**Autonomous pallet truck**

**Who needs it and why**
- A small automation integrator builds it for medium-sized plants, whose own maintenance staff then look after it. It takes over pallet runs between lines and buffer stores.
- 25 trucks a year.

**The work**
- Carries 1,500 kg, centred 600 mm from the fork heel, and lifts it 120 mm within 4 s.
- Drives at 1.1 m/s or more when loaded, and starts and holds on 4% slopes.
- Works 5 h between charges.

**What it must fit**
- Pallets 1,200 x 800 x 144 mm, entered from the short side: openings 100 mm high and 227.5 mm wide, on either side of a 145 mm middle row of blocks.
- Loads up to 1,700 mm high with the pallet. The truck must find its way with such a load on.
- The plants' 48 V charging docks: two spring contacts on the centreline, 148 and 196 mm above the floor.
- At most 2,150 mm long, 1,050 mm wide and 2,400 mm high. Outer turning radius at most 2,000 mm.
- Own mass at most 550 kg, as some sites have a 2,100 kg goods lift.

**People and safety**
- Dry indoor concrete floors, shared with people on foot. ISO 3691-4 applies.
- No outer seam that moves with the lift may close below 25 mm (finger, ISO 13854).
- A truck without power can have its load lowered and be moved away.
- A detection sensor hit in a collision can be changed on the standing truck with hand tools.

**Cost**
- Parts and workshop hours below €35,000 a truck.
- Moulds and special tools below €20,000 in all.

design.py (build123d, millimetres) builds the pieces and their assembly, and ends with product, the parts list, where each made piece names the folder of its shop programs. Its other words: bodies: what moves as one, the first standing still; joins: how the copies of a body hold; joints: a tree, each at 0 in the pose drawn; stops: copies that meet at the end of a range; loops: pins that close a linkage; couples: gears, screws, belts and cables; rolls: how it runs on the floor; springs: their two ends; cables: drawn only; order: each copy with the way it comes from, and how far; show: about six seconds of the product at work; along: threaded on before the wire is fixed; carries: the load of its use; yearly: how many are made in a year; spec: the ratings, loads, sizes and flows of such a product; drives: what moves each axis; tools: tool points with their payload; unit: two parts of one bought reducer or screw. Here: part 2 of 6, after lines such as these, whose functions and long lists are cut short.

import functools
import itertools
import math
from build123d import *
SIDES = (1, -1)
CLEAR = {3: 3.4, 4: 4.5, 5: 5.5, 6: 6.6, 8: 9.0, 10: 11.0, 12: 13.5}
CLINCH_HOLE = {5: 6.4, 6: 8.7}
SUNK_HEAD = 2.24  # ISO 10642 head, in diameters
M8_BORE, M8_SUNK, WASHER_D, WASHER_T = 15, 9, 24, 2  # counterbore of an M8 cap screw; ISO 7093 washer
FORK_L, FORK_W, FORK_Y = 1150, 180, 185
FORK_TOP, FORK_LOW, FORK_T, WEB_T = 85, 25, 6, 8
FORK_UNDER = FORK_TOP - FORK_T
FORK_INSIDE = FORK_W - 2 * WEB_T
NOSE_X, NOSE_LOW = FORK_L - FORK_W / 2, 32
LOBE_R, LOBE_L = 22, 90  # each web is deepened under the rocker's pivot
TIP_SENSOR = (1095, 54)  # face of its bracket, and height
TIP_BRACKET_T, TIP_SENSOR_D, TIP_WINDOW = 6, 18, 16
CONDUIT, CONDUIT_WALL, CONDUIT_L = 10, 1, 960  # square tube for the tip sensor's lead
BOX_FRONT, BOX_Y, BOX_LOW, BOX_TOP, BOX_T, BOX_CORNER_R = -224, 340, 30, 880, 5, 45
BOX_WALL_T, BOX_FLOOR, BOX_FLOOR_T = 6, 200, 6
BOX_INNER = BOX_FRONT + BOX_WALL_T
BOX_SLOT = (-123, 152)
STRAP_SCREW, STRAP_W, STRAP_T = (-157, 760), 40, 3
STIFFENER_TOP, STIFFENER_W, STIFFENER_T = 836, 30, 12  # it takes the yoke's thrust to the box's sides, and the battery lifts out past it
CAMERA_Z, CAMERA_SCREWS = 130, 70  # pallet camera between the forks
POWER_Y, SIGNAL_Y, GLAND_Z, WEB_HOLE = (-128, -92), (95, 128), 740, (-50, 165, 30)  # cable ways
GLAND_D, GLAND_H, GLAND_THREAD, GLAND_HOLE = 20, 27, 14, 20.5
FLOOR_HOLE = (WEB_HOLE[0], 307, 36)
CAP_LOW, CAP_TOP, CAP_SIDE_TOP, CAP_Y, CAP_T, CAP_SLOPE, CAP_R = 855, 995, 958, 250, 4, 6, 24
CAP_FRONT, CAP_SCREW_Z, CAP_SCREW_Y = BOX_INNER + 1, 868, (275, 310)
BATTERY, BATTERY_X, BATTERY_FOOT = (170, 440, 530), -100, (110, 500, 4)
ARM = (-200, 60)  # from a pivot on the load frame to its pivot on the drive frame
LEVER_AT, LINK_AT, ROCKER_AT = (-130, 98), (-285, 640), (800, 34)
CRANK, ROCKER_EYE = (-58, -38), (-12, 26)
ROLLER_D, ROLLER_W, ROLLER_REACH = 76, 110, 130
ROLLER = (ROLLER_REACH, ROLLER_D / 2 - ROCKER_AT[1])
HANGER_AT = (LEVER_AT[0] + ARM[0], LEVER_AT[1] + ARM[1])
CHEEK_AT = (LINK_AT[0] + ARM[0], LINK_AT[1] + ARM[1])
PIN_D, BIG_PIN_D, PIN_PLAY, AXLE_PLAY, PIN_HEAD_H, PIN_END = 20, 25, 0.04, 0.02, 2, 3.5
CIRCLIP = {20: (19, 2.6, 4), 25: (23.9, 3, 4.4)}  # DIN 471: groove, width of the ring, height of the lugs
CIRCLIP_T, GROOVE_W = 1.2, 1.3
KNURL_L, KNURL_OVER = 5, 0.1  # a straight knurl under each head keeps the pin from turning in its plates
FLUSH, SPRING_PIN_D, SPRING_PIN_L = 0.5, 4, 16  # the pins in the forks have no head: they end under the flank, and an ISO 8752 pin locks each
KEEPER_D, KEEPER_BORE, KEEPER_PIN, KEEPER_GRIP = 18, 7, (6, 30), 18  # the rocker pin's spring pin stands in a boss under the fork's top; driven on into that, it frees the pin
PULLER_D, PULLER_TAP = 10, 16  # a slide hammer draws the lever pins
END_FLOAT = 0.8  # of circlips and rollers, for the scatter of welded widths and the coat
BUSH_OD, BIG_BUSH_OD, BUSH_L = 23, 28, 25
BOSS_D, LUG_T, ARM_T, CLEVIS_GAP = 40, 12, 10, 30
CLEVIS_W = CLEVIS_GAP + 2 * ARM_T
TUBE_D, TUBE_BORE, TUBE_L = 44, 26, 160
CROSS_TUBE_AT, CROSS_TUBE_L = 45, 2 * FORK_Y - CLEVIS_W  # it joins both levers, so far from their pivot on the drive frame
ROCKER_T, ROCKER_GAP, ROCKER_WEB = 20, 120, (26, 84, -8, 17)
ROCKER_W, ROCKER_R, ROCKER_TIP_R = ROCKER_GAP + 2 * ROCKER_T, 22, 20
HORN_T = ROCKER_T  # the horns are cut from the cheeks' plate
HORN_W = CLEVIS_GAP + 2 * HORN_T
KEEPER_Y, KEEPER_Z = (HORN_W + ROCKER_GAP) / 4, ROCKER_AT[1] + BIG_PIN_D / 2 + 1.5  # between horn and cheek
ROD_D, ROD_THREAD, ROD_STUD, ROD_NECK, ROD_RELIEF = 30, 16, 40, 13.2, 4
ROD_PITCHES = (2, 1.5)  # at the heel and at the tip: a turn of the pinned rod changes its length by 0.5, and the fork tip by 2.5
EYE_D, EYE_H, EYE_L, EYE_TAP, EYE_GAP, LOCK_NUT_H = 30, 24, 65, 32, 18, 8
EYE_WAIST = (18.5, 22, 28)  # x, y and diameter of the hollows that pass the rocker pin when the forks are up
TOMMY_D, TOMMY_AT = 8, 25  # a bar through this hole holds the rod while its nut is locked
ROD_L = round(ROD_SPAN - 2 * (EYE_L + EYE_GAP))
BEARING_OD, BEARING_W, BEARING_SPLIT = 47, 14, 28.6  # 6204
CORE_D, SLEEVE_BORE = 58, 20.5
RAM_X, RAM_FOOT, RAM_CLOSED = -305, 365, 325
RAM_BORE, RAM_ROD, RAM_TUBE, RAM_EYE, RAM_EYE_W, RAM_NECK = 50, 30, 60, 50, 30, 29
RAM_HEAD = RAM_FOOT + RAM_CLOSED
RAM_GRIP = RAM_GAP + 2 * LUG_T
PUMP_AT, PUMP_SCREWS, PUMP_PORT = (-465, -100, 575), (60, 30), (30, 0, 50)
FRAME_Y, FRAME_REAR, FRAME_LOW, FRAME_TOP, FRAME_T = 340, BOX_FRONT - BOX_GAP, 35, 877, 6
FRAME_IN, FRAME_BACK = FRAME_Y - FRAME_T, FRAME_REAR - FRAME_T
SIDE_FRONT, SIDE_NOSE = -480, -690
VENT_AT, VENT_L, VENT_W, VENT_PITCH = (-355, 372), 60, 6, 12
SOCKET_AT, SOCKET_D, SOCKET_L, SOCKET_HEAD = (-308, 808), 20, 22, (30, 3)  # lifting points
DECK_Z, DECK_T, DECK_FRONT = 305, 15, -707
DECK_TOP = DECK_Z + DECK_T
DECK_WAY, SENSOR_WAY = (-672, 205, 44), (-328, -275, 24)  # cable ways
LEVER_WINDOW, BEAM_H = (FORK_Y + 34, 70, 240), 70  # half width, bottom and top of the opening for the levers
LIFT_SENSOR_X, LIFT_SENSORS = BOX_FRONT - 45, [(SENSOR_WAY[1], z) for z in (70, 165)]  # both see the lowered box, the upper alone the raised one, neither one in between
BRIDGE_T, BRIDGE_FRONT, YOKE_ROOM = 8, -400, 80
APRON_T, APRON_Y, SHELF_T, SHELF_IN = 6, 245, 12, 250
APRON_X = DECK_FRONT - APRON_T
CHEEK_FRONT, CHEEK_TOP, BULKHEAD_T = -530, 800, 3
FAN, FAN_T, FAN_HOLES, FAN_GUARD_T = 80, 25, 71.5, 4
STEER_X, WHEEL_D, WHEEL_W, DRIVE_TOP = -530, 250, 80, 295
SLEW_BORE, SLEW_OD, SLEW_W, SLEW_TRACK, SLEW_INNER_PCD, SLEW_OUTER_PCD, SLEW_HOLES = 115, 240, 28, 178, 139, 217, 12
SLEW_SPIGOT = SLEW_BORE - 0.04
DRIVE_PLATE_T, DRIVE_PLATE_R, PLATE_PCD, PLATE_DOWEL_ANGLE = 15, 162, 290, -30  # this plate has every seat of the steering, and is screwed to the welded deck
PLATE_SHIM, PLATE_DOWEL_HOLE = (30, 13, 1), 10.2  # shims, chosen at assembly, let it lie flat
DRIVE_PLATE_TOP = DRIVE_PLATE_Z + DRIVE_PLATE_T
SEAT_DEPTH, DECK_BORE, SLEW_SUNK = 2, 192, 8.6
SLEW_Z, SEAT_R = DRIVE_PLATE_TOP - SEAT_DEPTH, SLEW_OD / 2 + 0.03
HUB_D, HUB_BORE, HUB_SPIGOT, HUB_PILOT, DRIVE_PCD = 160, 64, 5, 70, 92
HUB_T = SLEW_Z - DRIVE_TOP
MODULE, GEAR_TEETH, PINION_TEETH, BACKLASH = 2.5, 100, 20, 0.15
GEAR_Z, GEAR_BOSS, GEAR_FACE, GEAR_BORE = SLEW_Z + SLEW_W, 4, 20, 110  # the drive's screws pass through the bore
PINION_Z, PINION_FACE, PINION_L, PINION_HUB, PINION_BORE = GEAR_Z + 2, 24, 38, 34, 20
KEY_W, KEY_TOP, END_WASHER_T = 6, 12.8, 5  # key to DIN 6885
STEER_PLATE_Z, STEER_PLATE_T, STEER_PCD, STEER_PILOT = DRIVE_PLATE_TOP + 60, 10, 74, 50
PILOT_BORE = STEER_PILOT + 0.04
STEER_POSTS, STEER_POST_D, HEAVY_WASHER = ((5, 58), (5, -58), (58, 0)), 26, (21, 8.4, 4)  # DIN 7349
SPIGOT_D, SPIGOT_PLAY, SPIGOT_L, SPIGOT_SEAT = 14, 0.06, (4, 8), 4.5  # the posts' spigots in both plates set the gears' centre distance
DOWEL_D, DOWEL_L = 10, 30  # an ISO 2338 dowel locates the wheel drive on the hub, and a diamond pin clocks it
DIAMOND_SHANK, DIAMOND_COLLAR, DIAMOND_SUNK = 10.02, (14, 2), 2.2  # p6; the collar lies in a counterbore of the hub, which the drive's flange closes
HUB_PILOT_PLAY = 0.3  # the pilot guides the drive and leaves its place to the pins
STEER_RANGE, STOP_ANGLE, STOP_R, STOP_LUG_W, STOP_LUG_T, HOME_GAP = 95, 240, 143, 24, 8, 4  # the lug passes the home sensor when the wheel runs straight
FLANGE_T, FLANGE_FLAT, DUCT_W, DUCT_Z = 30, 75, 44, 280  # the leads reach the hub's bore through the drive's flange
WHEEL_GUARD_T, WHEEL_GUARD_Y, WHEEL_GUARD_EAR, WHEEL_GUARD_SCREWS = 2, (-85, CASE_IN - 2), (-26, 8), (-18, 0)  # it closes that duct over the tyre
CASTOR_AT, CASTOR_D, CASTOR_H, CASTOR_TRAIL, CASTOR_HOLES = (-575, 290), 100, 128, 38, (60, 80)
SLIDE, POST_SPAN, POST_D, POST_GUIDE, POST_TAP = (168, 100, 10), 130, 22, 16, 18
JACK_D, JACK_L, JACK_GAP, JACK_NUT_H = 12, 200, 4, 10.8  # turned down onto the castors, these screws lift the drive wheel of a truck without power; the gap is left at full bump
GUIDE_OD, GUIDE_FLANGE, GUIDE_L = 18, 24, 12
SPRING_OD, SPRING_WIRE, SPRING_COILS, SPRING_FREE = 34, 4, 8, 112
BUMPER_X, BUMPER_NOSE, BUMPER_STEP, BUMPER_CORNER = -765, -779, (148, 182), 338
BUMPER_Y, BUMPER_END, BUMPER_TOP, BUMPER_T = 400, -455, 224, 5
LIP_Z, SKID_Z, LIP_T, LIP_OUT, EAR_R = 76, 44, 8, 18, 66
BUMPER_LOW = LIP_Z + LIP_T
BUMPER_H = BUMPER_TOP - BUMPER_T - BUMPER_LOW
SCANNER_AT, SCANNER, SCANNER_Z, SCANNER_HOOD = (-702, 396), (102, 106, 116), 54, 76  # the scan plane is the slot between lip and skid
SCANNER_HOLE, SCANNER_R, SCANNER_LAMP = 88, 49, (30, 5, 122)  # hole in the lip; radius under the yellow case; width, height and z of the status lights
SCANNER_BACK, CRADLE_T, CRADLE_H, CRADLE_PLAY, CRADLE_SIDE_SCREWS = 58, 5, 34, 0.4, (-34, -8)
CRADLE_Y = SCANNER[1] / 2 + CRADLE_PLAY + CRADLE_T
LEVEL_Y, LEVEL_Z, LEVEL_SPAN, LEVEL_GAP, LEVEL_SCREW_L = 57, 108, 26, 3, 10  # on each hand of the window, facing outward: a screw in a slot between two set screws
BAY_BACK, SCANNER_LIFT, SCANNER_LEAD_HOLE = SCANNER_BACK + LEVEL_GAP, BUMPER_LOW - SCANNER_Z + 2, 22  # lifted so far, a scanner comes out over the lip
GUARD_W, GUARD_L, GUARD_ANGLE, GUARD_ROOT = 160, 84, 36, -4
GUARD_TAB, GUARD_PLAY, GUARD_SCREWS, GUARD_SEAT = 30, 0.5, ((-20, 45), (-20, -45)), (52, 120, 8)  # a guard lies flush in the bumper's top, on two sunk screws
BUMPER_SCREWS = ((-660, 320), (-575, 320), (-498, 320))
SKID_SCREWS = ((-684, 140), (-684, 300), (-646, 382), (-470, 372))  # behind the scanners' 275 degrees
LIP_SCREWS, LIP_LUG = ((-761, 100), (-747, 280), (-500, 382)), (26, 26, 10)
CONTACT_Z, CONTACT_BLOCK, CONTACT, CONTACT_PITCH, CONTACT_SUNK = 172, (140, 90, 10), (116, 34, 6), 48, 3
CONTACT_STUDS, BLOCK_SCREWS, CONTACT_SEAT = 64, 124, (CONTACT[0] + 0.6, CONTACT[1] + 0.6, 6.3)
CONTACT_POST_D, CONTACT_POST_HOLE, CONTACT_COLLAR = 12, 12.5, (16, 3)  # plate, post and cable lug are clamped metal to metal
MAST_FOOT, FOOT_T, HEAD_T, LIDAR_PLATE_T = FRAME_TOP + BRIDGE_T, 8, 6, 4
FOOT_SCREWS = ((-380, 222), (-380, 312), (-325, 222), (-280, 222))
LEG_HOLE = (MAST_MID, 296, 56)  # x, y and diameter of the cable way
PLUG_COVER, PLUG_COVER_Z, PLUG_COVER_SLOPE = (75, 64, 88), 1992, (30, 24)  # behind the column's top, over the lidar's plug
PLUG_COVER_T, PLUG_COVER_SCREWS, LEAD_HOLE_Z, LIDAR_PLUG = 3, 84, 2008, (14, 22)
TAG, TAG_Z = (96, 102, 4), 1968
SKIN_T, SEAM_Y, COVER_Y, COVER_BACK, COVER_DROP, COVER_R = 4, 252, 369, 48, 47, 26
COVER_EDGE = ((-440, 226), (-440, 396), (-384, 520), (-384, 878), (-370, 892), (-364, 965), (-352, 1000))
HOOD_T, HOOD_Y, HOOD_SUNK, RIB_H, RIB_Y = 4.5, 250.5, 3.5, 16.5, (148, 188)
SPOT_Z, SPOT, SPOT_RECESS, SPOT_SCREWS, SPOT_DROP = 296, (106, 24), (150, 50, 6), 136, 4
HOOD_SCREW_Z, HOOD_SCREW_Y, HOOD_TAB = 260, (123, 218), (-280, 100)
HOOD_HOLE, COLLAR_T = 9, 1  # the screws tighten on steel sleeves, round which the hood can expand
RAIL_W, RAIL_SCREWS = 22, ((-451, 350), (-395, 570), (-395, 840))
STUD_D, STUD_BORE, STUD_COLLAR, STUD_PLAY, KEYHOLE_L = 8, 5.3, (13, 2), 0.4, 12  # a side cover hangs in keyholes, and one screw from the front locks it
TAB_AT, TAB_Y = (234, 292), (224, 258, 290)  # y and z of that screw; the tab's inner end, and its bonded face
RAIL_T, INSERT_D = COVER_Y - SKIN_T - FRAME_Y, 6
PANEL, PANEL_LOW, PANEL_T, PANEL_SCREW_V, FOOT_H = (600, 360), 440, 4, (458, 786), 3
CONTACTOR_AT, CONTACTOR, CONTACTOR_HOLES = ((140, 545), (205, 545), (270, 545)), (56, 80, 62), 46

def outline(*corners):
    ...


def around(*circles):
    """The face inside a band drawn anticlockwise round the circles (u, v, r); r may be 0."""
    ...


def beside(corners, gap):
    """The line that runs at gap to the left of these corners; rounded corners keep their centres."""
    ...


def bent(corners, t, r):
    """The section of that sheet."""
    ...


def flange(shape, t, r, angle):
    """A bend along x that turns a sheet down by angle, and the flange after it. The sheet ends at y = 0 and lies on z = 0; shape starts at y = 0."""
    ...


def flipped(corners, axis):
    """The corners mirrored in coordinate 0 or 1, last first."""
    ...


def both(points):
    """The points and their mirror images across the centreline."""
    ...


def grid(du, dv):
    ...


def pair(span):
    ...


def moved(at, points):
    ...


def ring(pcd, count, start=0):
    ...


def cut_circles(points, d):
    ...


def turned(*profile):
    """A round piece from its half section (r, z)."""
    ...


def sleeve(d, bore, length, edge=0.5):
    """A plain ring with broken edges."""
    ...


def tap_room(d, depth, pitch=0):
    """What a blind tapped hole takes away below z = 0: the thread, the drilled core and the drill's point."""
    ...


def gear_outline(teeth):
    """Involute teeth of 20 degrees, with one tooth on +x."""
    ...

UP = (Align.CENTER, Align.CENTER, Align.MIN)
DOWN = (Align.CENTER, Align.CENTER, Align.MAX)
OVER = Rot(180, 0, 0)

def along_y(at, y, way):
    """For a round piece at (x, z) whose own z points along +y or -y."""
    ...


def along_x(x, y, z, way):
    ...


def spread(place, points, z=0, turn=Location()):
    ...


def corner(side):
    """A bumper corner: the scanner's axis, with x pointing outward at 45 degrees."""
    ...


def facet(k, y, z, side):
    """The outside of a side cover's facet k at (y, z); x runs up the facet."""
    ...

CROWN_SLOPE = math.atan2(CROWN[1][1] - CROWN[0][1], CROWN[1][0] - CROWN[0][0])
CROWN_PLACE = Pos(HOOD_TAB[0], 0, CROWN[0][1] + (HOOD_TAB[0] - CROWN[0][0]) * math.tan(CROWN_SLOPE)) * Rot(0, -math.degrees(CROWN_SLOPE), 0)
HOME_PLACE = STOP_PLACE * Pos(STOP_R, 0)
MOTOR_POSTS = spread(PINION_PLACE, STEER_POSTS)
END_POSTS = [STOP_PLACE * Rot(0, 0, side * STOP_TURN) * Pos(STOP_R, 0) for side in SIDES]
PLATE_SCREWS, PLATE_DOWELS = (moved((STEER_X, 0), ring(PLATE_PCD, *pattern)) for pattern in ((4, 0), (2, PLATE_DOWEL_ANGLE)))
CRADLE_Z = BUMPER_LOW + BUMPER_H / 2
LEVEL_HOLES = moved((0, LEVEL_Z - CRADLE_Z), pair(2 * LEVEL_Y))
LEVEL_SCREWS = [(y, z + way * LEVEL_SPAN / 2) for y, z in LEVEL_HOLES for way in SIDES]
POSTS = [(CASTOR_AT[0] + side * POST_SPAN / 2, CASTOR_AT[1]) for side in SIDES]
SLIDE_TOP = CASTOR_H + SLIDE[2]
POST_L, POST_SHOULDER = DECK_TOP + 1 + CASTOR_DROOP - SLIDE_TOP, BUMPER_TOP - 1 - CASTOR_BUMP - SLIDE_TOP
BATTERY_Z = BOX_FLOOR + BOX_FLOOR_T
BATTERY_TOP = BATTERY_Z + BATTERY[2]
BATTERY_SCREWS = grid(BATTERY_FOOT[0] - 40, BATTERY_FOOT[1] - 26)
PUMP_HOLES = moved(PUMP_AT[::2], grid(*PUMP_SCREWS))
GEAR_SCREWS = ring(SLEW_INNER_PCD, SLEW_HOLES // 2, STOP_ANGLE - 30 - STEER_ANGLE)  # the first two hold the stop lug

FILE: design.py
def make_plug_cover():
    """Drawn on the column's back, about the hole for the lidar's lead."""
    (deep, wide, high), (run, rise), low = PLUG_COVER, PLUG_COVER_SLOPE, PLUG_COVER_Z - LEAD_HOLE_Z
    wall = [(low + high, 0), (low + high, deep, 6), (low + rise, deep, 6), (low, deep - run, 6), (low, 0)]
    with BuildPart() as cover:
        with BuildSketch():
            SlotOverall(PLUG_COVER_SCREWS + 14, 14)
            cut_circles(pair(PLUG_COVER_SCREWS), CLEAR[4])
        extrude(amount=PLUG_COVER_T)
        with BuildSketch(Plane.YZ):
            add(outline(*wall))
        extrude(amount=wide / 2, both=True)
        with BuildSketch(Plane.YZ):
            add(outline(*beside(wall, PLUG_COVER_T)))
        extrude(amount=wide / 2 - PLUG_COVER_T, both=True, mode=Mode.SUBTRACT)
    return cover.part


def make_number_plate():
    with BuildPart() as plate:
        with BuildSketch():
            RectangleRounded(*TAG[:2], 8)
        extrude(amount=TAG[2])
    return plate.part


# Bumper

def diagonal(out, along):
    """A point at the +y corner: out from the scanner's axis, and along the corner's face toward the front."""
    return tuple((corner(1) * Pos(out, along)).position)[:2]


def on_diagonal(out, x=None, y=None):
    """Where the line across the corner, out from the scanner's axis, has this x or y."""
    u, v = diagonal(out, 0)
    return (x, v + x - u) if y is None else (u + y - v, y)


def bumper_line(out=0):
    return [(BUMPER_NOSE - out, BUMPER_STEP[0]), (BUMPER_X - out, BUMPER_STEP[1])]


def make_bumper_top():
    front = [(x, y, 8) for x, y in bumper_line()]
    seam, edge = GUARD_ROOT - GUARD_TAB - GUARD_PLAY, GUARD_W / 2 + GUARD_PLAY
    notch = [diagonal(GUARD_ROOT, edge), diagonal(seam, edge), diagonal(seam, -GUARD_W / 2)]
    flare = (sum(notch[-1]) - BUMPER_Y, BUMPER_Y, 20)
    half = [*front, on_diagonal(GUARD_ROOT, x=BUMPER_X), *notch, flare, (BUMPER_END, BUMPER_Y, 10), (BUMPER_END, FRAME_Y + 1),
            (SIDE_FRONT - 2, FRAME_Y + 1), (SIDE_FRONT - 2, 310), (-670, 310, 10), (DECK_FRONT, 255, 10)]
    with BuildPart() as plate:
        with BuildSketch():
            add(outline(*half, *flipped(half, 1)))
            cut_circles(both(BUMPER_SCREWS), CLEAR[8])
        extrude(amount=BUMPER_T)
    return plate.part


def make_scanner_guard():
    """About the scanner's axis, with x pointing outward."""
    roof = outline((-GUARD_W / 2, 0), (GUARD_W / 2, 0), (GUARD_W / 2, GUARD_L, GUARD_W / 2), (-GUARD_W / 2, GUARD_L, GUARD_W / 2))
    with BuildPart() as guard:
        with Locations((GUARD_ROOT, 0)):
            Box(GUARD_TAB, GUARD_W, BUMPER_T, align=(Align.MAX, Align.CENTER, Align.MIN))
            with Locations(Rot(0, 0, -90)):
                add(flange(roof, BUMPER_T, BUMPER_T + 1, GUARD_ANGLE))
        with Locations(*spread(Location(), GUARD_SCREWS, BUMPER_T)):
            CounterSinkHole(CLEAR[6] / 2, 6 * SUNK_HEAD / 2, counter_sink_angle=90)
    return guard.part


def make_guard_seat():
    with BuildPart() as plate:
        with BuildSketch():
            with Locations((GUARD_ROOT - 2, 0)):
                RectangleRounded(*GUARD_SEAT[:2], 4, align=(Align.MAX, Align.CENTER))
            cut_circles(GUARD_SCREWS, 6)
        extrude(amount=GUARD_SEAT[2])
    return plate.part


def make_bumper_front():
    half = [*bumper_line(), (BUMPER_X, BUMPER_CORNER)]
    with BuildPart() as wall:
        with BuildSketch():
            add(bent(half[::-1] + flipped(half, 1)[::-1], BUMPER_T, BUMPER_T + 1))
        extrude(amount=BUMPER_H)
        with BuildSketch(Plane.YZ.offset(BUMPER_NOSE)):
            with Locations((0, CONTACT_Z - BUMPER_LOW)):
                RectangleRounded(CONTACT_STUDS + 30, CONTACT_PITCH + 24, 8)
                with Locations(*[(side * BLOCK_SCREWS / 2, 0) for side in SIDES]):
                    Circle(2.5)
        extrude(amount=BUMPER_T, mode=Mode.SUBTRACT)
    return wall.part


def make_bumper_side():
    """Drawn for +y, about its middle height; turned over, it serves for -y."""
    line = [(BUMPER_END, FRAME_Y + 1), (BUMPER_END, BUMPER_Y), on_diagonal(-BAY_BACK, y=BUMPER_Y), diagonal(-BAY_BACK, GUARD_W / 2 + 1), diagonal(GUARD_ROOT - 1, GUARD_W / 2 + 1)]
    with BuildPart() as wall:
        with BuildSketch():
            add(bent(line, BUMPER_T, BUMPER_T + 1))
        extrude(amount=BUMPER_H / 2, both=True)
        with BuildSketch(Plane(corner(1) * along_x(-BAY_BACK, 0, 0, -1))):
            SlotCenterToCenter(2 * SCANNER_LIFT, SCANNER_LEAD_HOLE, rotation=90)
            with Locations(*both(LEVEL_HOLES)):
                Circle(2.5)
        extrude(amount=BUMPER_T, mode=Mode.SUBTRACT)
    return wall.part


def lip_outline():
    """The bumper's lower plates, with a round ear under each scanner."""
    (x, y), side = diagonal(8, 0), BUMPER_Y + LIP_OUT
    half = [*((u, v, 60) for u, v in bumper_line(LIP_OUT)), (BUMPER_X - LIP_OUT, y, 2), (x, y), (x, side), (BUMPER_END, side, 12), (BUMPER_END, 356, 6),
            (-502, 356, 10), (-530, 386, 20), (*on_diagonal(-SCANNER_BACK - 10, y=386), 20), (*on_diagonal(-SCANNER_BACK - 10, x=-670), 20), (-670, 125, 12), (-730, 90, 20)]
    with BuildSketch() as lip:
        add(outline(*half, *flipped(half, 1)))
        with Locations((x, y), (x, -y)):
            Circle(EAR_R + 6)
        fillet([v for v in lip.vertices() if abs(abs(v.Y) - side) < 0.01 and v.X < x + 2 * EAR_R], 60)
    return lip.sketch


def make_bumper_lip():
    with BuildPart() as plate:
        with BuildSketch():
            add(lip_outline())
            cut_circles(both([SCANNER_AT]), SCANNER_HOLE)
            cut_circles(both(SKID_SCREWS), 8)
        extrude(amount=LIP_T)
        with Locations(*spread(Location(), both(LIP_SCREWS), 0, OVER)):
            CounterSinkHole(CLEAR[8] / 2, 8 * SUNK_HEAD / 2, counter_sink_angle=90)
    return plate.part


def make_lip_lug():
    with BuildPart() as lug:
        Box(*LIP_LUG, align=UP)
        Hole(4)
    return lug.part


def make_skid():
    with BuildPart() as plate:
        with BuildSketch():
            add(lip_outline())
            cut_circles(both(SKID_SCREWS), CLEAR[8])
        extrude(amount=LIP_T)
    return plate.part


# Forks and battery box

def make_fork_top():
    with BuildPart() as plate:
        with BuildSketch():
            add(outline((-BOX_T, -FORK_W / 2), (FORK_L, -FORK_W / 2, FORK_W / 2), (FORK_L, FORK_W / 2, FORK_W / 2), (-BOX_T, FORK_W / 2)))
        extrude(amount=FORK_T)
    return plate.part


def make_fork_web():
    """One plate from the heel inside the box to the nose, with both pivots."""
    x, z = ROCKER_AT
    with BuildPart() as web:
        with BuildSketch():
            add(outline((BOX_INNER, BOX_LOW), (BOX_INNER + 60, FORK_LOW), (NOSE_X - 60, FORK_LOW), (NOSE_X, NOSE_LOW), (NOSE_X, FORK_UNDER), (-BOX_T, FORK_UNDER), (-BOX_T, BOX_FLOOR), (BOX_INNER, BOX_FLOOR)))
            add(around((x - LOBE_L, FORK_LOW, 0), (x, z, LOBE_R), (x + LOBE_L, FORK_LOW, 0), (x, z + 30, 0)))
            cut_circles([ROCKER_AT, LEVER_AT], BIG_PIN_D)
            cut_circles([WEB_HOLE[:2]], WEB_HOLE[2])
        extrude(amount=WEB_T)
    return web.part


def make_pin_keeper():
    return sleeve(KEEPER_D, KEEPER_BORE, FORK_UNDER - KEEPER_Z)


def make_fork_nose():
    with BuildPart() as nose:
        with BuildSketch():
            Circle(FORK_W / 2)
            Circle(FORK_INSIDE / 2, mode=Mode.SUBTRACT)
            split(bisect_by=Plane.YZ)
        extrude(amount=FORK_UNDER - NOSE_LOW)
        with Locations(along_x(FORK_W / 2, 0, TIP_SENSOR[1] - NOSE_LOW, 1)):  # the tip sensor's window
            Hole(TIP_WINDOW / 2, 2 * WEB_T)
    return nose.part


def make_conduit():
    with BuildPart() as tube:
        with BuildSketch(Plane.YZ):
            Rectangle(CONDUIT, CONDUIT)
            Rectangle(CONDUIT - 2 * CONDUIT_WALL, CONDUIT - 2 * CONDUIT_WALL, mode=Mode.SUBTRACT)
        extrude(amount=CONDUIT_L)
    return tube.part


def make_box_shell():
    with BuildPart() as shell:
        with BuildSketch(Plane.XY.offset(BOX_LOW)):
            add(bent([(BOX_FRONT, -BOX_Y), (0, -BOX_Y), (0, BOX_Y), (BOX_FRONT, BOX_Y)], BOX_T, BOX_T + 1))
        extrude(amount=BOX_TOP - BOX_LOW)
        with BuildSketch(Plane.YZ):
            with Locations(*[(side * FORK_Y, FORK_TOP) for side in SIDES]):
                Rectangle(FORK_W, FORK_TOP, align=(Align.CENTER, Align.MAX))
            with Locations((0, CAMERA_Z)):
                RectangleRounded(52, 22, 5)
                with Locations(*[(side * CAMERA_SCREWS / 2, 0) for side in SIDES]):
                    Circle(CLEAR[5] / 2)
            with Locations(*[(side * y, CAP_SCREW_Z) for side in SIDES for y in CAP_SCREW_Y]):
                Circle(2.5)
        extrude(amount=-BOX_T, mode=Mode.SUBTRACT)
        with BuildSketch(Plane.XZ):
            with Locations(BOX_SLOT):
                SlotOverall(36, 12)
            with Locations(STRAP_SCREW):
                Circle(CLEAR[6] / 2)
        extrude(amount=BOX_Y, both=True, mode=Mode.SUBTRACT)
        fillet(shell.edges().filter_by(Axis.Y).group_by(Axis.X)[0].group_by(Axis.Z)[0], BOX_CORNER_R)
    return shell.part


def make_box_front():
    half = [(FORK_Y - 32, BOX_LOW), (FORK_Y - 32, BOX_FLOOR - 15, 8), (FORK_Y + 32, BOX_FLOOR - 15, 8), (FORK_Y + 32, BOX_LOW), (BOX_Y - BOX_T - BOX_CORNER_R, BOX_LOW), (BOX_Y - BOX_T, BOX_LOW + BOX_CORNER_R),
            (BOX_Y - BOX_T, BOX_TOP), (BOX_Y, BOX_TOP), (BOX_Y, CAP_SIDE_TOP - 3, 12), (CAP_Y, CAP_TOP - 4, 20)]
    with BuildPart() as wall:
        with BuildSketch():
            add(outline(*half, *flipped(half, 0)))
            cut_circles([(y, GLAND_Z) for y in POWER_Y + SIGNAL_Y], GLAND_HOLE)
        extrude(amount=BOX_WALL_T)
    return wall.part


# Drive frame

def make_frame_side():
    x, z = VENT_AT
    with BuildPart() as plate:
        with BuildSketch():
            add(outline((FRAME_REAR, FRAME_LOW), (FRAME_REAR, FRAME_TOP), (SIDE_FRONT, FRAME_TOP, 30), (SIDE_FRONT, DECK_TOP), (SIDE_NOSE, DECK_TOP), (SIDE_NOSE, BUMPER_TOP), (SIDE_FRONT, BUMPER_TOP), (SIDE_FRONT, FRAME_LOW, 20)))
            with Locations(VENT_AT):
                with GridLocations(0, VENT_PITCH, 1, 5):
                    SlotOverall(VENT_L, VENT_W, mode=Mode.SUBTRACT)
            cut_circles([(x + u, z + v) for u, v in grid(FAN_HOLES, FAN_HOLES)], 4)
            with Locations(*moved((-KEYHOLE_L / 2, 0), RAIL_SCREWS)):  # keyholes of the side cover
                SlotCenterToCenter(KEYHOLE_L, STUD_D + 0.6, mode=Mode.SUBTRACT)
            cut_circles(moved((-KEYHOLE_L, 0), RAIL_SCREWS), STUD_COLLAR[0] + 1)
            cut_circles([at for at in PUMP_HOLES if at[0] > SIDE_FRONT], 14)  # a driver reaches the pump's screws through these
            cut_circles([SOCKET_AT], SOCKET_D + 0.5)
        extrude(amount=FRAME_T)
    return plate.part


def make_deck():
    half = [(FRAME_BACK - 18, YOKE_ROOM / 2, 6), (FRAME_BACK, YOKE_ROOM / 2), (FRAME_BACK, FRAME_IN), (SIDE_NOSE, FRAME_IN), (DECK_FRONT, APRON_Y + 10)]
    with BuildPart() as deck:
        with BuildSketch():
            add(outline(*half, *flipped(half, 1)))
            cut_circles([(STEER_X, 0)], DECK_BORE)
            cut_circles(PLATE_SCREWS, CLEAR[12])
            cut_circles(PLATE_DOWELS, PLATE_DOWEL_HOLE)
            cut_circles(MOTOR_POSTS + END_POSTS, 12)  # room for the tips of the posts' screws
            cut_circles([HOME_PLACE], TIP_SENSOR_D + 6)
            cut_circles(both(POSTS), GUIDE_OD)
            cut_circles(both([CASTOR_AT]), JACK_D)
            cut_circles(both([DECK_WAY[:2]]), DECK_WAY[2])
            cut_circles([SENSOR_WAY[:2]], SENSOR_WAY[2])
        extrude(amount=DECK_T)
    return deck.part


def make_cross_beam():
    with BuildPart() as plate:  # carries the cylinder from the deck to the hangers
        with BuildSketch():
            Rectangle(2 * FORK_Y - LUG_T, BEAM_H, align=(Align.CENTER, Align.MAX))
        extrude(amount=LUG_T)
    return plate.part


def make_frame_back():
    y, low, top = LEVER_WINDOW
    half = [(FRAME_IN, FRAME_LOW), (FRAME_IN, FRAME_TOP), (FORK_Y + 45, FRAME_TOP), (FORK_Y + 45, DECK_TOP + 60, 30), (YOKE_ROOM / 2, DECK_TOP + 60, 10), (YOKE_ROOM / 2, top, 10), (y, top, 10), (y, low, 6)]
    with BuildPart() as wall:
        with BuildSketch():
            add(outline(*half, *flipped(half, 0)))
            cut_circles(LIFT_SENSORS, TIP_SENSOR_D)
        extrude(amount=FRAME_T)
    return wall.part


def make_bridge():
    half = [(FRAME_REAR - 62, YOKE_ROOM / 2, 10), (FRAME_REAR, YOKE_ROOM / 2), (FRAME_REAR, FRAME_Y), (BRIDGE_FRONT, FRAME_Y, 10)]
    with BuildPart() as plate:
        with BuildSketch():
            add(outline(*half, *flipped(half, 1)))
            cut_circles(both(FOOT_SCREWS), 8)
            cut_circles(both([LEG_HOLE[:2]]), LEG_HOLE[2])
        extrude(amount=BRIDGE_T)
    return plate.part


def make_bulkhead():
    """Closes the hood's rear between the mast's legs, and carries it on two tabs."""
    under = [tuple((CROWN_PLACE * Pos(u, 0, -HOOD_T)).position)[::2] for u in (-16, 20)]
    top = under[1][1] + (FRAME_REAR - under[1][0]) * math.tan(CROWN_SLOPE)
    tab, root, low = HOOD_TAB[1], top - 16, top - 2 - RIB_H - HOOD_SUNK
    half = [(YOKE_ROOM / 2, 965, 10), (YOKE_ROOM / 2, MAST_FOOT), (HOOD_Y, MAST_FOOT), (HOOD_Y, low), (RIB_Y[1] - 2, low, 20), (RIB_Y[0] - 2, top - 2, 20),
            (tab + 24, top - 2), (tab + 24, root), (tab - 24, root), (tab - 24, top - 2)]
    with BuildPart() as wall:
        with BuildSketch(Plane.YZ.offset(FRAME_REAR)):
            add(outline(*half, *flipped(half, 0)))
        extrude(amount=-BULKHEAD_T)
        for side in SIDES:
            with BuildSketch(Plane.XZ.offset(side * tab)):
                add(bent([(FRAME_REAR, root), (FRAME_REAR, top), under[0]], BULKHEAD_T, BULKHEAD_T))
            extrude(amount=20, both=True)
        with Locations(*spread(CROWN_PLACE, both([(0, tab)]), -HOOD_T)):
            Hole(CLINCH_HOLE[6] / 2, 2 * BULKHEAD_T)
    return wall.part


def make_apron():
    with BuildPart() as plate:
        with BuildSketch():
            add(outline((-APRON_Y, BUMPER_TOP + 1, 5), (APRON_Y, BUMPER_TOP + 1, 5), (APRON_Y, DECK_TOP), (-APRON_Y, DECK_TOP)))
            cut_circles([(side * y, HOOD_SCREW_Z) for side in SIDES for y in HOOD_SCREW_Y], 6)
            cut_circles(moved((0, TAB_AT[1]), pair(2 * TAB_AT[0])), 6)
            cut_circles(moved((0, SPOT_Z - SPOT_DROP), pair(SPOT_SCREWS)), 4)
        extrude(amount=APRON_T)
    return plate.part


def make_shelf():
    with BuildPart() as plate:
        with BuildSketch():
            add(outline((SIDE_NOSE, FRAME_IN), (SIDE_NOSE, SHELF_IN, 15), (SIDE_FRONT - 2, SHELF_IN, 15), (SIDE_FRONT - 2, FRAME_IN)))
            cut_circles([*POSTS, CASTOR_AT], GUIDE_OD)  # the jack screw passes between the posts
            cut_circles(BUMPER_SCREWS, 8)
        extrude(amount=SHELF_T)
    return plate.part


def make_hanger():
    with BuildPart() as plate:
        with BuildSketch():
            add(around((*HANGER_AT, 38), (FRAME_BACK, 250, 0), (FRAME_BACK, DECK_Z, 0), (HANGER_AT[0] - 80, DECK_Z, 0)))
            cut_circles([HANGER_AT], BOSS_D + 0.4)
        extrude(amount=LUG_T)
    return plate.part


def make_cheek():
    x, z = CHEEK_AT
    with BuildPart() as plate:
        with BuildSketch():
            add(outline((CHEEK_FRONT, DECK_TOP), (x + 150, DECK_TOP), (x + 66, PUMP_AT[2] + 30, 80), (x + 36, z + 10, 80), (CHEEK_FRONT + 26, CHEEK_TOP, 8), (CHEEK_FRONT, CHEEK_TOP)))
            add(around((x - 8, DECK_TOP + 70, 22), (x + 60, DECK_TOP + 70, 22), (x + 10, DECK_TOP + 170, 22)), mode=Mode.SUBTRACT)
            cut_circles([CHEEK_AT], BOSS_D + 0.4)
            cut_circles(PUMP_HOLES, CLEAR[8])
            cut_circles([(CHEEK_FRONT, CONTACTOR_AT[1][1])], 12)  # clears a screw of the panel
        extrude(amount=LUG_T)
        with Locations(*[along_x(CHEEK_FRONT, v, LUG_T / 2, -1) for v in PANEL_SCREW_V]):
            add(tap_room(6, 14), mode=Mode.SUBTRACT)
    return plate.part


def make_ram_lug():
    with BuildPart() as plate:
        with BuildSketch():
            add(around((RAM_X, RAM_FOOT, 27), (RAM_X - 55, DECK_TOP, 0), (RAM_X + 28, DECK_TOP, 0)))
            cut_circles([(RAM_X, RAM_FOOT)], BIG_PIN_D)
        extrude(amount=LUG_T)
    return plate.part


@functools.cache
def make_boss():
    return sleeve(BOSS_D, BUSH_OD, BUSH_L)  # H7 for a wrapped bush


def make_lifting_socket():
    (d, h), r = SOCKET_HEAD, SOCKET_D / 2
    return turned((6, -SOCKET_L), (r - 1, -SOCKET_L), (r, 1 - SOCKET_L), (r, 0), (d / 2, 0), (d / 2, h - 0.5), (d / 2 - 0.5, h), (6, h))  # M12 for an eye bolt, M20 x 1.5 outside


# Inside the battery box

def make_box_floor():
    y = BOX_Y - BOX_T
    with BuildPart() as plate:
        with BuildSketch():
            add(outline((BOX_INNER, -y), (-BOX_T, -y, BOX_T + 2), (-BOX_T, y, BOX_T + 2), (BOX_INNER, y)))
            cut_circles([(BATTERY_X + u, v) for u, v in BATTERY_SCREWS], 6)
            cut_circles([FLOOR_HOLE[:2]], FLOOR_HOLE[2])
        extrude(amount=BOX_FLOOR_T)
    return plate.part


def make_stiffener():
    with BuildPart() as bar:
        Box(STIFFENER_W, 2 * (BOX_Y - BOX_T), STIFFENER_T, align=(Align.MIN, Align.CENTER, Align.MIN))
    return bar.part

def make_yoke():
    rib, top = RAM_X + RAM_TUBE / 2 + 7, STIFFENER_TOP
    with BuildPart() as plate:
        with BuildSketch():
            add(outline((BOX_FRONT, BATTERY_Z), (BOX_FRONT, top), (BOX_FRONT - 18, top), (RAM_X - 30, RAM_HEAD + 22, 30), (RAM_X - 30, RAM_HEAD - 30, 28), (rib, RAM_HEAD - 30, 10), (rib, 420), (BOX_FRONT - 14, BATTERY_Z)))
            cut_circles([(RAM_X, RAM_HEAD)], BIG_PIN_D)
        extrude(amount=LUG_T)
    return plate.part


def make_box_lug():
    with BuildPart() as plate:
        with BuildSketch():
            add(around((*LINK_AT, 36), (BOX_FRONT, LINK_AT[1] - 55, 0), (BOX_FRONT, LINK_AT[1] + 55, 0)))
            cut_circles([LINK_AT], BOSS_D + 0.4)
        extrude(amount=LUG_T)
    return plate.part


def make_tip_bracket():
    with BuildPart() as plate:
        with BuildSketch():
            add(outline((-24, TIP_SENSOR[1] - 20, 8), (24, TIP_SENSOR[1] - 20, 8), (24, FORK_UNDER), (-24, FORK_UNDER)))
            cut_circles([(0, TIP_SENSOR[1])], TIP_SENSOR_D)
        extrude(amount=TIP_BRACKET_T)
    return plate.part


def make_battery_strap():
    y, top = BOX_Y - BOX_T, STRAP_SCREW[1] + 18
    with BuildPart() as strap:
        with BuildSketch(Plane.YZ):
            add(bent([(-y, top), (-y, BATTERY_TOP), (y, BATTERY_TOP), (y, top)], STRAP_T, STRAP_T))
        extrude(amount=STRAP_W / 2, both=True)
        with Locations(along_y((0, STRAP_SCREW[1]), 0, 1)):
            Hole(CLINCH_HOLE[6] / 2)
    return strap.part


# Lift linkage

@functools.cache
def make_lever_plate():
    with BuildPart() as plate:
        with BuildSketch():
            add(around((*ARM, 28), (*CRANK, 18), (0, 0, 30)))
            cut_circles([ARM, CRANK], PIN_D)
            Circle(TUBE_D / 2 + 0.2, mode=Mode.SUBTRACT)
        extrude(amount=ARM_T)
    return plate.part


def make_lever_tube():
    """Its bore, H7 for a bush at each end, runs through both tubes of the weldment in one line."""
    r, seat = TUBE_D / 2, BIG_BUSH_OD / 2
    half = [(seat, TUBE_L / 2 - 0.5), (seat + 0.5, TUBE_L / 2), (r - 0.5, TUBE_L / 2), (r, TUBE_L / 2 - 0.5)]
    return turned(*half, *flipped(half, 1))


def make_cross_tube():
    return make_ring(TUBE_D, TUBE_BORE, CROSS_TUBE_L, -CROSS_TUBE_L / 2)


@functools.cache
def make_link_plate():
    with BuildPart() as plate:
        with BuildSketch():
            add(around((0, 0, 22), (*ARM, 22)))
            cut_circles([(0, 0), ARM], PIN_D)
        extrude(amount=ARM_T)
    return plate.part


def make_link_web():
    with BuildPart() as plate:
        Box(50, CLEVIS_GAP, ARM_T)
    return plate.part


def make_push_rod():
    r, stud, neck, end = ROD_D / 2, ROD_THREAD / 2, ROD_NECK / 2, ROD_L / 2
    half = [(r, end - 0.5), (r - 0.5, end), (neck, end), (neck, end + ROD_RELIEF), (stud, end + ROD_RELIEF), (stud, end + ROD_STUD - 1.4), (stud - 1.4, end + ROD_STUD), (0, end + ROD_STUD)]
    with BuildPart() as rod:
        add(turned(*half, *flipped(half, 1)))
        with Locations(along_y((0, TOMMY_AT - end), r, 1)):
            Hole(TOMMY_D / 2, ROD_D)
    return rod.part


@functools.cache
def rod_eye(pitch):
    with BuildPart() as eye:
        with BuildSketch():
            Circle(EYE_D / 2)
            Rectangle(EYE_L, EYE_H, align=(Align.MIN, Align.CENTER))
            cut_circles(both([EYE_WAIST[:2]]), EYE_WAIST[2])
            Circle(BUSH_OD / 2, mode=Mode.SUBTRACT)
        extrude(amount=BUSH_L)
        with Locations(along_x(EYE_L, 0, BUSH_L / 2, 1)):
            add(tap_room(ROD_THREAD, EYE_TAP, pitch), mode=Mode.SUBTRACT)
    return eye.part


def make_crank_eye():
    return rod_eye(ROD_PITCHES[0])


def make_rod_eye():
    return rod_eye(ROD_PITCHES[1])


@functools.cache
def make_rocker_cheek():
    with BuildPart() as plate:
        with BuildSketch():
            add(around((0, 0, ROCKER_R), (*ROLLER, ROCKER_TIP_R)))
            cut_circles([(0, 0)], BIG_BUSH_OD)
            cut_circles([ROLLER], PIN_D)
            cut_circles([ROCKER_EYE], PIN_D + 1)  # the horn's pin and its reamer pass here
        extrude(amount=ROCKER_T)
        with Locations(along_x(*ROLLER, ROCKER_T / 2, 1)):
            Cylinder(SPRING_PIN_D / 2, ROCKER_TIP_R, align=UP, mode=Mode.SUBTRACT)
    return plate.part


@functools.cache
def make_rocker_horn():
    x0, x1, z0, z1 = ROCKER_WEB
    with BuildPart() as plate:
        with BuildSketch():
            add(around((0, 0, ROCKER_R), (x0, z0, 0), (x1 - 10, z1, 0), (x1 - 10, z1 + 6, 0), (*ROCKER_EYE, EYE_D / 2)))
            add(outline((x0, z0 - 10), (x1, z0 - 10), (x1, z1), (x0, z1)), mode=Mode.SUBTRACT)
            cut_circles([(0, 0)], BIG_PIN_D + 1)
            cut_circles([ROCKER_EYE], PIN_D)
        extrude(amount=HORN_T)
        with Locations(along_x(*ROCKER_EYE, HORN_T / 2, -1)):
            Cylinder(SPRING_PIN_D / 2, EYE_D / 2 + 1, align=UP, mode=Mode.SUBTRACT)
    return plate.part


def make_rocker_web():
    x0, x1, z0, z1 = ROCKER_WEB
    with BuildPart() as plate:
        Box(x1 - x0, ROCKER_GAP, z1 - z0, align=(Align.MIN, Align.CENTER, Align.MIN))
    return plate.part


@functools.cache
def make_pin(d, grip, play=PIN_PLAY):
    """A headed pin with a knurl, and a groove for a DIN 471 circlip. The head bears on z = 0."""
    r, knurl, head, groove, start = (d - play) / 2, (d + KNURL_OVER) / 2, d / 2 + 3, CIRCLIP[d][0] / 2, -grip - END_FLOAT
    end = start - PIN_END
    return turned((0, end), (r - 0.6, end), (r, end + 0.6), (r, start - GROOVE_W), (groove, start - GROOVE_W), (groove, start), (r, start), (r, -KNURL_L), (knurl, -KNURL_L),
                  (knurl, 0), (head, 0), (head, PIN_HEAD_H - 0.5), (head - 0.5, PIN_HEAD_H), (0, PIN_HEAD_H))


def make_link_pin():
    return make_pin(PIN_D, CLEVIS_W)


def make_flush_pin(d, width, deep, play=PIN_PLAY, hole=SPRING_PIN_D):
    """A plain pin that ends under both outer faces, the first of which is z = 0. It is cross-drilled so deep under that face."""
    r, top, end = (d - play) / 2, -FLUSH, FLUSH - width
    with BuildPart() as pin:
        add(turned((0, end), (r - 0.6, end), (r, end + 0.6), (r, top - 0.6), (r - 0.6, top), (0, top)))
        with Locations(along_x(r, 0, -deep, 1)):
            Hole(hole / 2, d)
    return pin.part


def make_rocker_pin():
    """Its hole stands upright, across the rod's thrust, where the pin's bending puts no stress."""
    return make_flush_pin(BIG_PIN_D, FORK_W, FORK_W / 2 - KEEPER_Y, hole=KEEPER_PIN[0])


def make_horn_pin():
    return make_flush_pin(PIN_D, HORN_W, HORN_T / 2)


def make_roller_axle():
    return make_flush_pin(PIN_D, ROCKER_W, ROCKER_T / 2, AXLE_PLAY)


def make_lever_pin():
    with BuildPart() as pin:
        add(make_pin(BIG_PIN_D, FORK_W))
        with Locations((0, 0, PIN_HEAD_H)):
            add(tap_room(PULLER_D, PULLER_TAP), mode=Mode.SUBTRACT)
    return pin.part


def make_ram_pin():
    return make_pin(BIG_PIN_D, RAM_GRIP)


def make_roller_sleeve():
    return sleeve(26, SLEEVE_BORE, ROLLER_W - 2 * BEARING_W)


def make_roller_spacer():
    return sleeve(27, SLEEVE_BORE, (ROCKER_GAP - ROLLER_W - END_FLOAT) / 2, 0.3)


# Steering

def make_drive_plate():
    posts = [(at.position.X, at.position.Y, STEER_POST_D / 2 + 4) for at in MOTOR_POSTS]
    with BuildPart() as plate:
        with BuildSketch():
            add(around((STEER_X, 0, DRIVE_PLATE_R), posts[1], posts[2], posts[0]))
            cut_circles([(STEER_X, 0)], DECK_BORE)
            cut_circles(moved((STEER_X, 0), ring(SLEW_OUTER_PCD, SLEW_HOLES, 15)), 8)
            cut_circles(MOTOR_POSTS + END_POSTS, 8)
            cut_circles([HOME_PLACE], TIP_SENSOR_D)
            cut_circles(PLATE_SCREWS, 12)
            cut_circles(PLATE_DOWELS, DOWEL_D)
        extrude(amount=DRIVE_PLATE_T)
        with Locations((STEER_X, 0, DRIVE_PLATE_T)):  # seat of the bearing's outer ring, H8
            Cylinder(SEAT_R, SEAT_DEPTH, align=DOWN, mode=Mode.SUBTRACT)
        with Locations(*on_each(MOTOR_POSTS + END_POSTS, z=DRIVE_PLATE_T)):  # seats of the posts, H8
            Cylinder(SPIGOT_D / 2, SPIGOT_SEAT, align=DOWN, mode=Mode.SUBTRACT)
    return plate.part


def make_wheel_guard():
    """About the steering axis; z = 0 is the height of its screws."""
    t, (first, last), (near, far) = WHEEL_GUARD_T, WHEEL_GUARD_EAR, WHEEL_GUARD_Y
    floor, root = DRIVE_TOP - FLANGE_T - t - DUCT_Z, FLANGE_FLAT - 4 * t
    half = [(DUCT_W / 2 + 10, near, 8), (root, first - 14, 8), (root, far, 20)]
    with BuildPart() as guard:
        with BuildSketch(Plane.XZ.offset(-last)):
            add(bent([(FLANGE_FLAT, 10), (FLANGE_FLAT, floor), (-FLANGE_FLAT, floor), (-FLANGE_FLAT, 10)], t, t))
        extrude(amount=last - first)
        with BuildSketch(Plane.XY.offset(floor)):
            add(outline(*half, *flipped(half, 0)))
        extrude(amount=-t)
        with Locations(*[along_x(0, y, 0, 1) for y in WHEEL_GUARD_SCREWS]):
            Hole(CLEAR[5] / 2)
    return guard.part


def make_swivel_hub():
    r, bore, spigot, pilot = HUB_D / 2, HUB_BORE / 2, SLEW_SPIGOT / 2, (HUB_PILOT - HUB_PILOT_PLAY) / 2
    top = HUB_T + HUB_SPIGOT
    with BuildPart() as hub:
        add(turned((bore, -3), (pilot - 0.5, -3), (pilot, -2.5), (pilot, 0), (r - 1, 0), (r, 1), (r, HUB_T - 1), (r - 1, HUB_T), (spigot, HUB_T), (spigot, top - 1), (spigot - 1, top), (bore + 1, top), (bore, top - 1)))
        with Locations(*spread(Location(), ring(SLEW_INNER_PCD, SLEW_HOLES // 2), 0, OVER)):
            CounterBoreHole(CLEAR[8] / 2, M8_BORE / 2, M8_SUNK)
        with Locations(*spread(Location(), ring(DRIVE_PCD, 4, 45), top)):
            Hole(CLEAR[10] / 2)
        with Locations(*spread(Location(), pair(DRIVE_PCD), top)):
            Hole(DOWEL_D / 2)
        with Locations(*pair(DRIVE_PCD)[1:]):  # seat of the diamond pin's collar
            Cylinder(M8_BORE / 2, DIAMOND_SUNK, align=UP, mode=Mode.SUBTRACT)
    return hub.part


def make_steering_gear():
    top, spigot, bore = GEAR_BOSS + GEAR_FACE, SLEW_SPIGOT / 2, GEAR_BORE / 2
    with BuildPart() as gear:
        with BuildSketch(Plane.XY.offset(GEAR_BOSS)):
            add(gear_outline(GEAR_TEETH))
        extrude(amount=GEAR_FACE)
        add(turned((0, -4), (spigot - 1, -4), (spigot, -3), (spigot, 0), (HUB_D / 2, 0), (HUB_D / 2, GEAR_BOSS), (0, GEAR_BOSS)))
        add(turned((0, -4), (bore, -4), (bore, top - 1), (bore + 1, top), (0, top)), mode=Mode.SUBTRACT)
        with Locations(*GEAR_SCREWS):
            Hole(CLEAR[8] / 2)
    return gear.part


def make_steering_pinion():
    with BuildPart() as pinion:
        with BuildSketch():
            add(gear_outline(PINION_TEETH))
        extrude(amount=PINION_FACE)
        Cylinder(PINION_HUB / 2, PINION_L, align=UP)
        with BuildSketch():
            Circle(PINION_BORE / 2)
            Rectangle(KEY_TOP, KEY_W, align=(Align.MIN, Align.CENTER))
        extrude(amount=PINION_L, mode=Mode.SUBTRACT)
    return pinion.part


def make_pinion_washer():
    return make_ring(PINION_HUB - 2, CLEAR[8], END_WASHER_T)


def make_steering_plate():
    with BuildPart() as plate:
        with BuildSketch():
            add(around((-12, 0, 36), *((*STEER_POSTS[k], 17) for k in (1, 2, 0))))
            Circle(PILOT_BORE / 2, mode=Mode.SUBTRACT)
            cut_circles(ring(STEER_PCD, 4, 45), CLEAR[6])
            cut_circles(STEER_POSTS, SPIGOT_D)
        extrude(amount=STEER_PLATE_T)
    return plate.part


@functools.cache
def make_steering_post():
    r, spigot, bore, high = STEER_POST_D / 2, (SPIGOT_D - SPIGOT_PLAY) / 2, CLEAR[8] / 2, STEER_PLATE_Z - DRIVE_PLATE_TOP
    low, top = -SPIGOT_L[0], high + SPIGOT_L[1]
    return turned((bore, low), (spigot - 0.5, low), (spigot, low + 0.5), (spigot, 0), (r - 0.5, 0), (r, 0.5),
                  (r, high - 0.5), (r - 0.5, high), (spigot, high), (spigot, top - 0.5), (spigot - 0.5, top), (bore, top))


def make_stop_lug():
    """Lies on the steering gear; x points outward from the steering axis."""
    screws = ring(SLEW_INNER_PCD, SLEW_HOLES // 2, -30)[:2]
    x, y = screws[1]
    half = [(x - 11, y + 11, 10), (x + 14, y + 11, 10), (STOP_R - 33, STOP_LUG_W / 2, 20), (STOP_R + 12, STOP_LUG_W / 2, 3)]
    with BuildPart() as lug:
        with BuildSketch():
            add(outline(*half, *flipped(half, 1)))
            cut_circles(screws, CLEAR[8])
        extrude(amount=STOP_LUG_T)
    return lug.part


# Sprung castors

def make_castor_slide():
    with BuildPart() as plate:
        with BuildSketch():
            RectangleRounded(*SLIDE[:2], 30)
            cut_circles(grid(*CASTOR_HOLES), 8)
            cut_circles([(x - CASTOR_AT[0], 0) for x, _ in POSTS], CLEAR[8])
        extrude(amount=SLIDE[2])
    return plate.part


@functools.cache
def make_castor_post():
    r, guide = POST_D / 2, POST_GUIDE / 2 - 0.025
    with BuildPart() as post:
        add(turned((0, 0), (r - 0.5, 0), (r, 0.5), (r, POST_SHOULDER - 0.5), (r - 0.5, POST_SHOULDER), (guide, POST_SHOULDER), (guide, POST_L - 0.5), (guide - 0.5, POST_L), (0, POST_L)))
        with Locations(OVER, Pos(0, 0, POST_L)):
            add(tap_room(8, POST_TAP), mode=Mode.SUBTRACT)
    return post.part


def make_castor_spring():
    with BuildPart() as spring:
        with BuildSketch():
            Circle(SPRING_OD / 2)
            Circle(SPRING_OD / 2 - SPRING_WIRE, mode=Mode.SUBTRACT)
        extrude(amount=BUMPER_TOP - SLIDE_TOP)
    return spring.part


def make_jack_screw():
    """A hexagon screw; the underside of its head is z = 0."""
    with BuildPart() as screw:
        with BuildSketch():
            RegularPolygon(9, 6, major_radius=False)
        extrude(amount=7.5)
        Cylinder(JACK_D / 2, JACK_L, align=DOWN)
    return screw.part


# Fittings of bumper, covers and mast

def make_skid_spacer():
    return sleeve(18, CLEAR[8], LIP_Z - SKID_Z - LIP_T)


def make_scanner_cradle():
    """The set screws in its two ears tilt the scan plane, and the ears' slots roll it."""
    y, front, neck = CRADLE_Y, CRADLE_SIDE_SCREWS[1] + 12, CRADLE_Y - 2 * CRADLE_T - 2
    low, top = (LEVEL_Z - CRADLE_Z + way * (LEVEL_SPAN / 2 + 7.5) for way in (-1, 1))
    half = [(LEVEL_Y + 8, low, 4), (LEVEL_Y + 8, top, 4), (neck, top, 2), (neck, 0)]
    with BuildPart() as cradle:
        with BuildSketch():
            add(bent([(front, y), (-SCANNER_BACK, y), (-SCANNER_BACK, -y), (front, -y)], CRADLE_T, CRADLE_T))
        extrude(amount=CRADLE_H / 2, both=True)
        with BuildSketch(Plane.YZ.offset(-SCANNER_BACK)):
            add(outline(*half, *flipped(half, 0)))
        extrude(amount=CRADLE_T)
        with BuildSketch(Plane.YZ.offset(-SCANNER_BACK)):
            Circle(SCANNER_LEAD_HOLE / 2)
            with Locations(*LEVEL_SCREWS):
                Circle(2.5)
            with Locations(*LEVEL_HOLES):
                SlotOverall(10, CLEAR[5], rotation=90)
        extrude(amount=CRADLE_T, mode=Mode.SUBTRACT)
        with BuildSketch(Plane.XZ):
            with Locations(*[(x, 0) for x in CRADLE_SIDE_SCREWS]):
                Circle(CLEAR[5] / 2)
        extrude(amount=y, both=True, mode=Mode.SUBTRACT)
    return cradle.part


def make_contact_block():
    with BuildPart() as block:
        with BuildSketch():
            RectangleRounded(*CONTACT_BLOCK[:2], 6)
        extrude(amount=CONTACT_BLOCK[2])
        with BuildSketch(Plane.XY.offset(CONTACT_BLOCK[2])):
            with GridLocations(0, CONTACT_PITCH, 1, 2):
                RectangleRounded(*CONTACT_SEAT)
        extrude(amount=-CONTACT_SUNK, mode=Mode.SUBTRACT)
        with Locations(*spread(Location(), grid(CONTACT_STUDS, CONTACT_PITCH), CONTACT_BLOCK[2])):
            Hole(CONTACT_POST_HOLE / 2)
        with Locations(*[(side * BLOCK_SCREWS / 2, 0, CONTACT_BLOCK[2]) for side in SIDES]):
            CounterSinkHole(CLEAR[5] / 2, 5 * SUNK_HEAD / 2, counter_sink_angle=90)
    return block.part


def make_charging_contact():
    with BuildPart() as plate:
        with BuildSketch():
            RectangleRounded(*CONTACT[:2], 6)
        extrude(amount=CONTACT[2])
        with Locations(*[(side * CONTACT_STUDS / 2, 0, CONTACT[2]) for side in SIDES]):
            CounterSinkHole(CLEAR[6] / 2, 6 * SUNK_HEAD / 2, counter_sink_angle=90)
    return plate.part


def make_contact_post():
    """Its collar lies behind the block, and its end bears on the plate."""
    r, bore, (d, t), length = CONTACT_POST_D / 2, CLEAR[6] / 2, CONTACT_COLLAR, CONTACT_BLOCK[2] - CONTACT_SUNK
    return turned((bore, -length), (r - 0.3, -length), (r, 0.3 - length), (r, 0), (d / 2, 0), (d / 2, t - 0.3), (d / 2 - 0.3, t), (bore, t))


def make_hood_sleeve():
    r, bore = HOOD_HOLE / 2 - 0.3, CLEAR[6] / 2 - 0.1
    return turned((bore, -HOOD_T), (r - 0.2, -HOOD_T), (r, 0.2 - HOOD_T), (r, 0), (6.5, 0), (6.5, COLLAR_T - 0.3), (6.2, COLLAR_T), (bore, COLLAR_T))


def make_cover_rail():
    """Bonded inside a side cover's rear edge: it closes the gap to the frame and takes the screws."""
    (x0, z0), *knees, (x1, z1) = COVER_EDGE[:4]
    edge = [(x0, z0 + 6), *((x, z, 40) for x, z in knees), (x1, z1 - 8)]
    with BuildPart() as rail:
        with BuildSketch():
            add(outline(*edge, *beside(edge, RAIL_W)[::-1]))
            cut_circles(RAIL_SCREWS, INSERT_D)
        extrude(amount=RAIL_T)
    return rail.part


def make_cover_stud():
    r, bore, (d, t), neck = STUD_D / 2, STUD_BORE / 2, STUD_COLLAR, FRAME_T + STUD_PLAY
    return turned((bore, 0), (r - 0.2, 0), (r, 0.2), (r, neck), (d / 2, neck), (d / 2, neck + t - 0.5), (d / 2 - 0.5, neck + t), (bore, neck + t))


def make_cover_tab():
    """Bonded inside a side cover's front, and screwed to the apron. Drawn for +y, about its middle height; turned over, it serves for -y."""
    inner, outer = (tuple((facet(0, y, TAB_AT[1], 1) * Pos(0, 0, -SKIN_T)).position)[:2] for y in TAB_Y[1:])
    face = APRON_X - HOOD_T
    with BuildPart() as tab:
        with BuildSketch():
            add(outline((APRON_X, TAB_Y[0]), (APRON_X, outer[1]), outer, inner, (face, APRON_Y, 6), (face, TAB_Y[0])))
        extrude(amount=RAIL_T / 2, both=True)
        with Locations(along_x(face, TAB_AT[0], 0, -1)):
            Hole(HOOD_HOLE / 2, HOOD_T)
    return tab.part
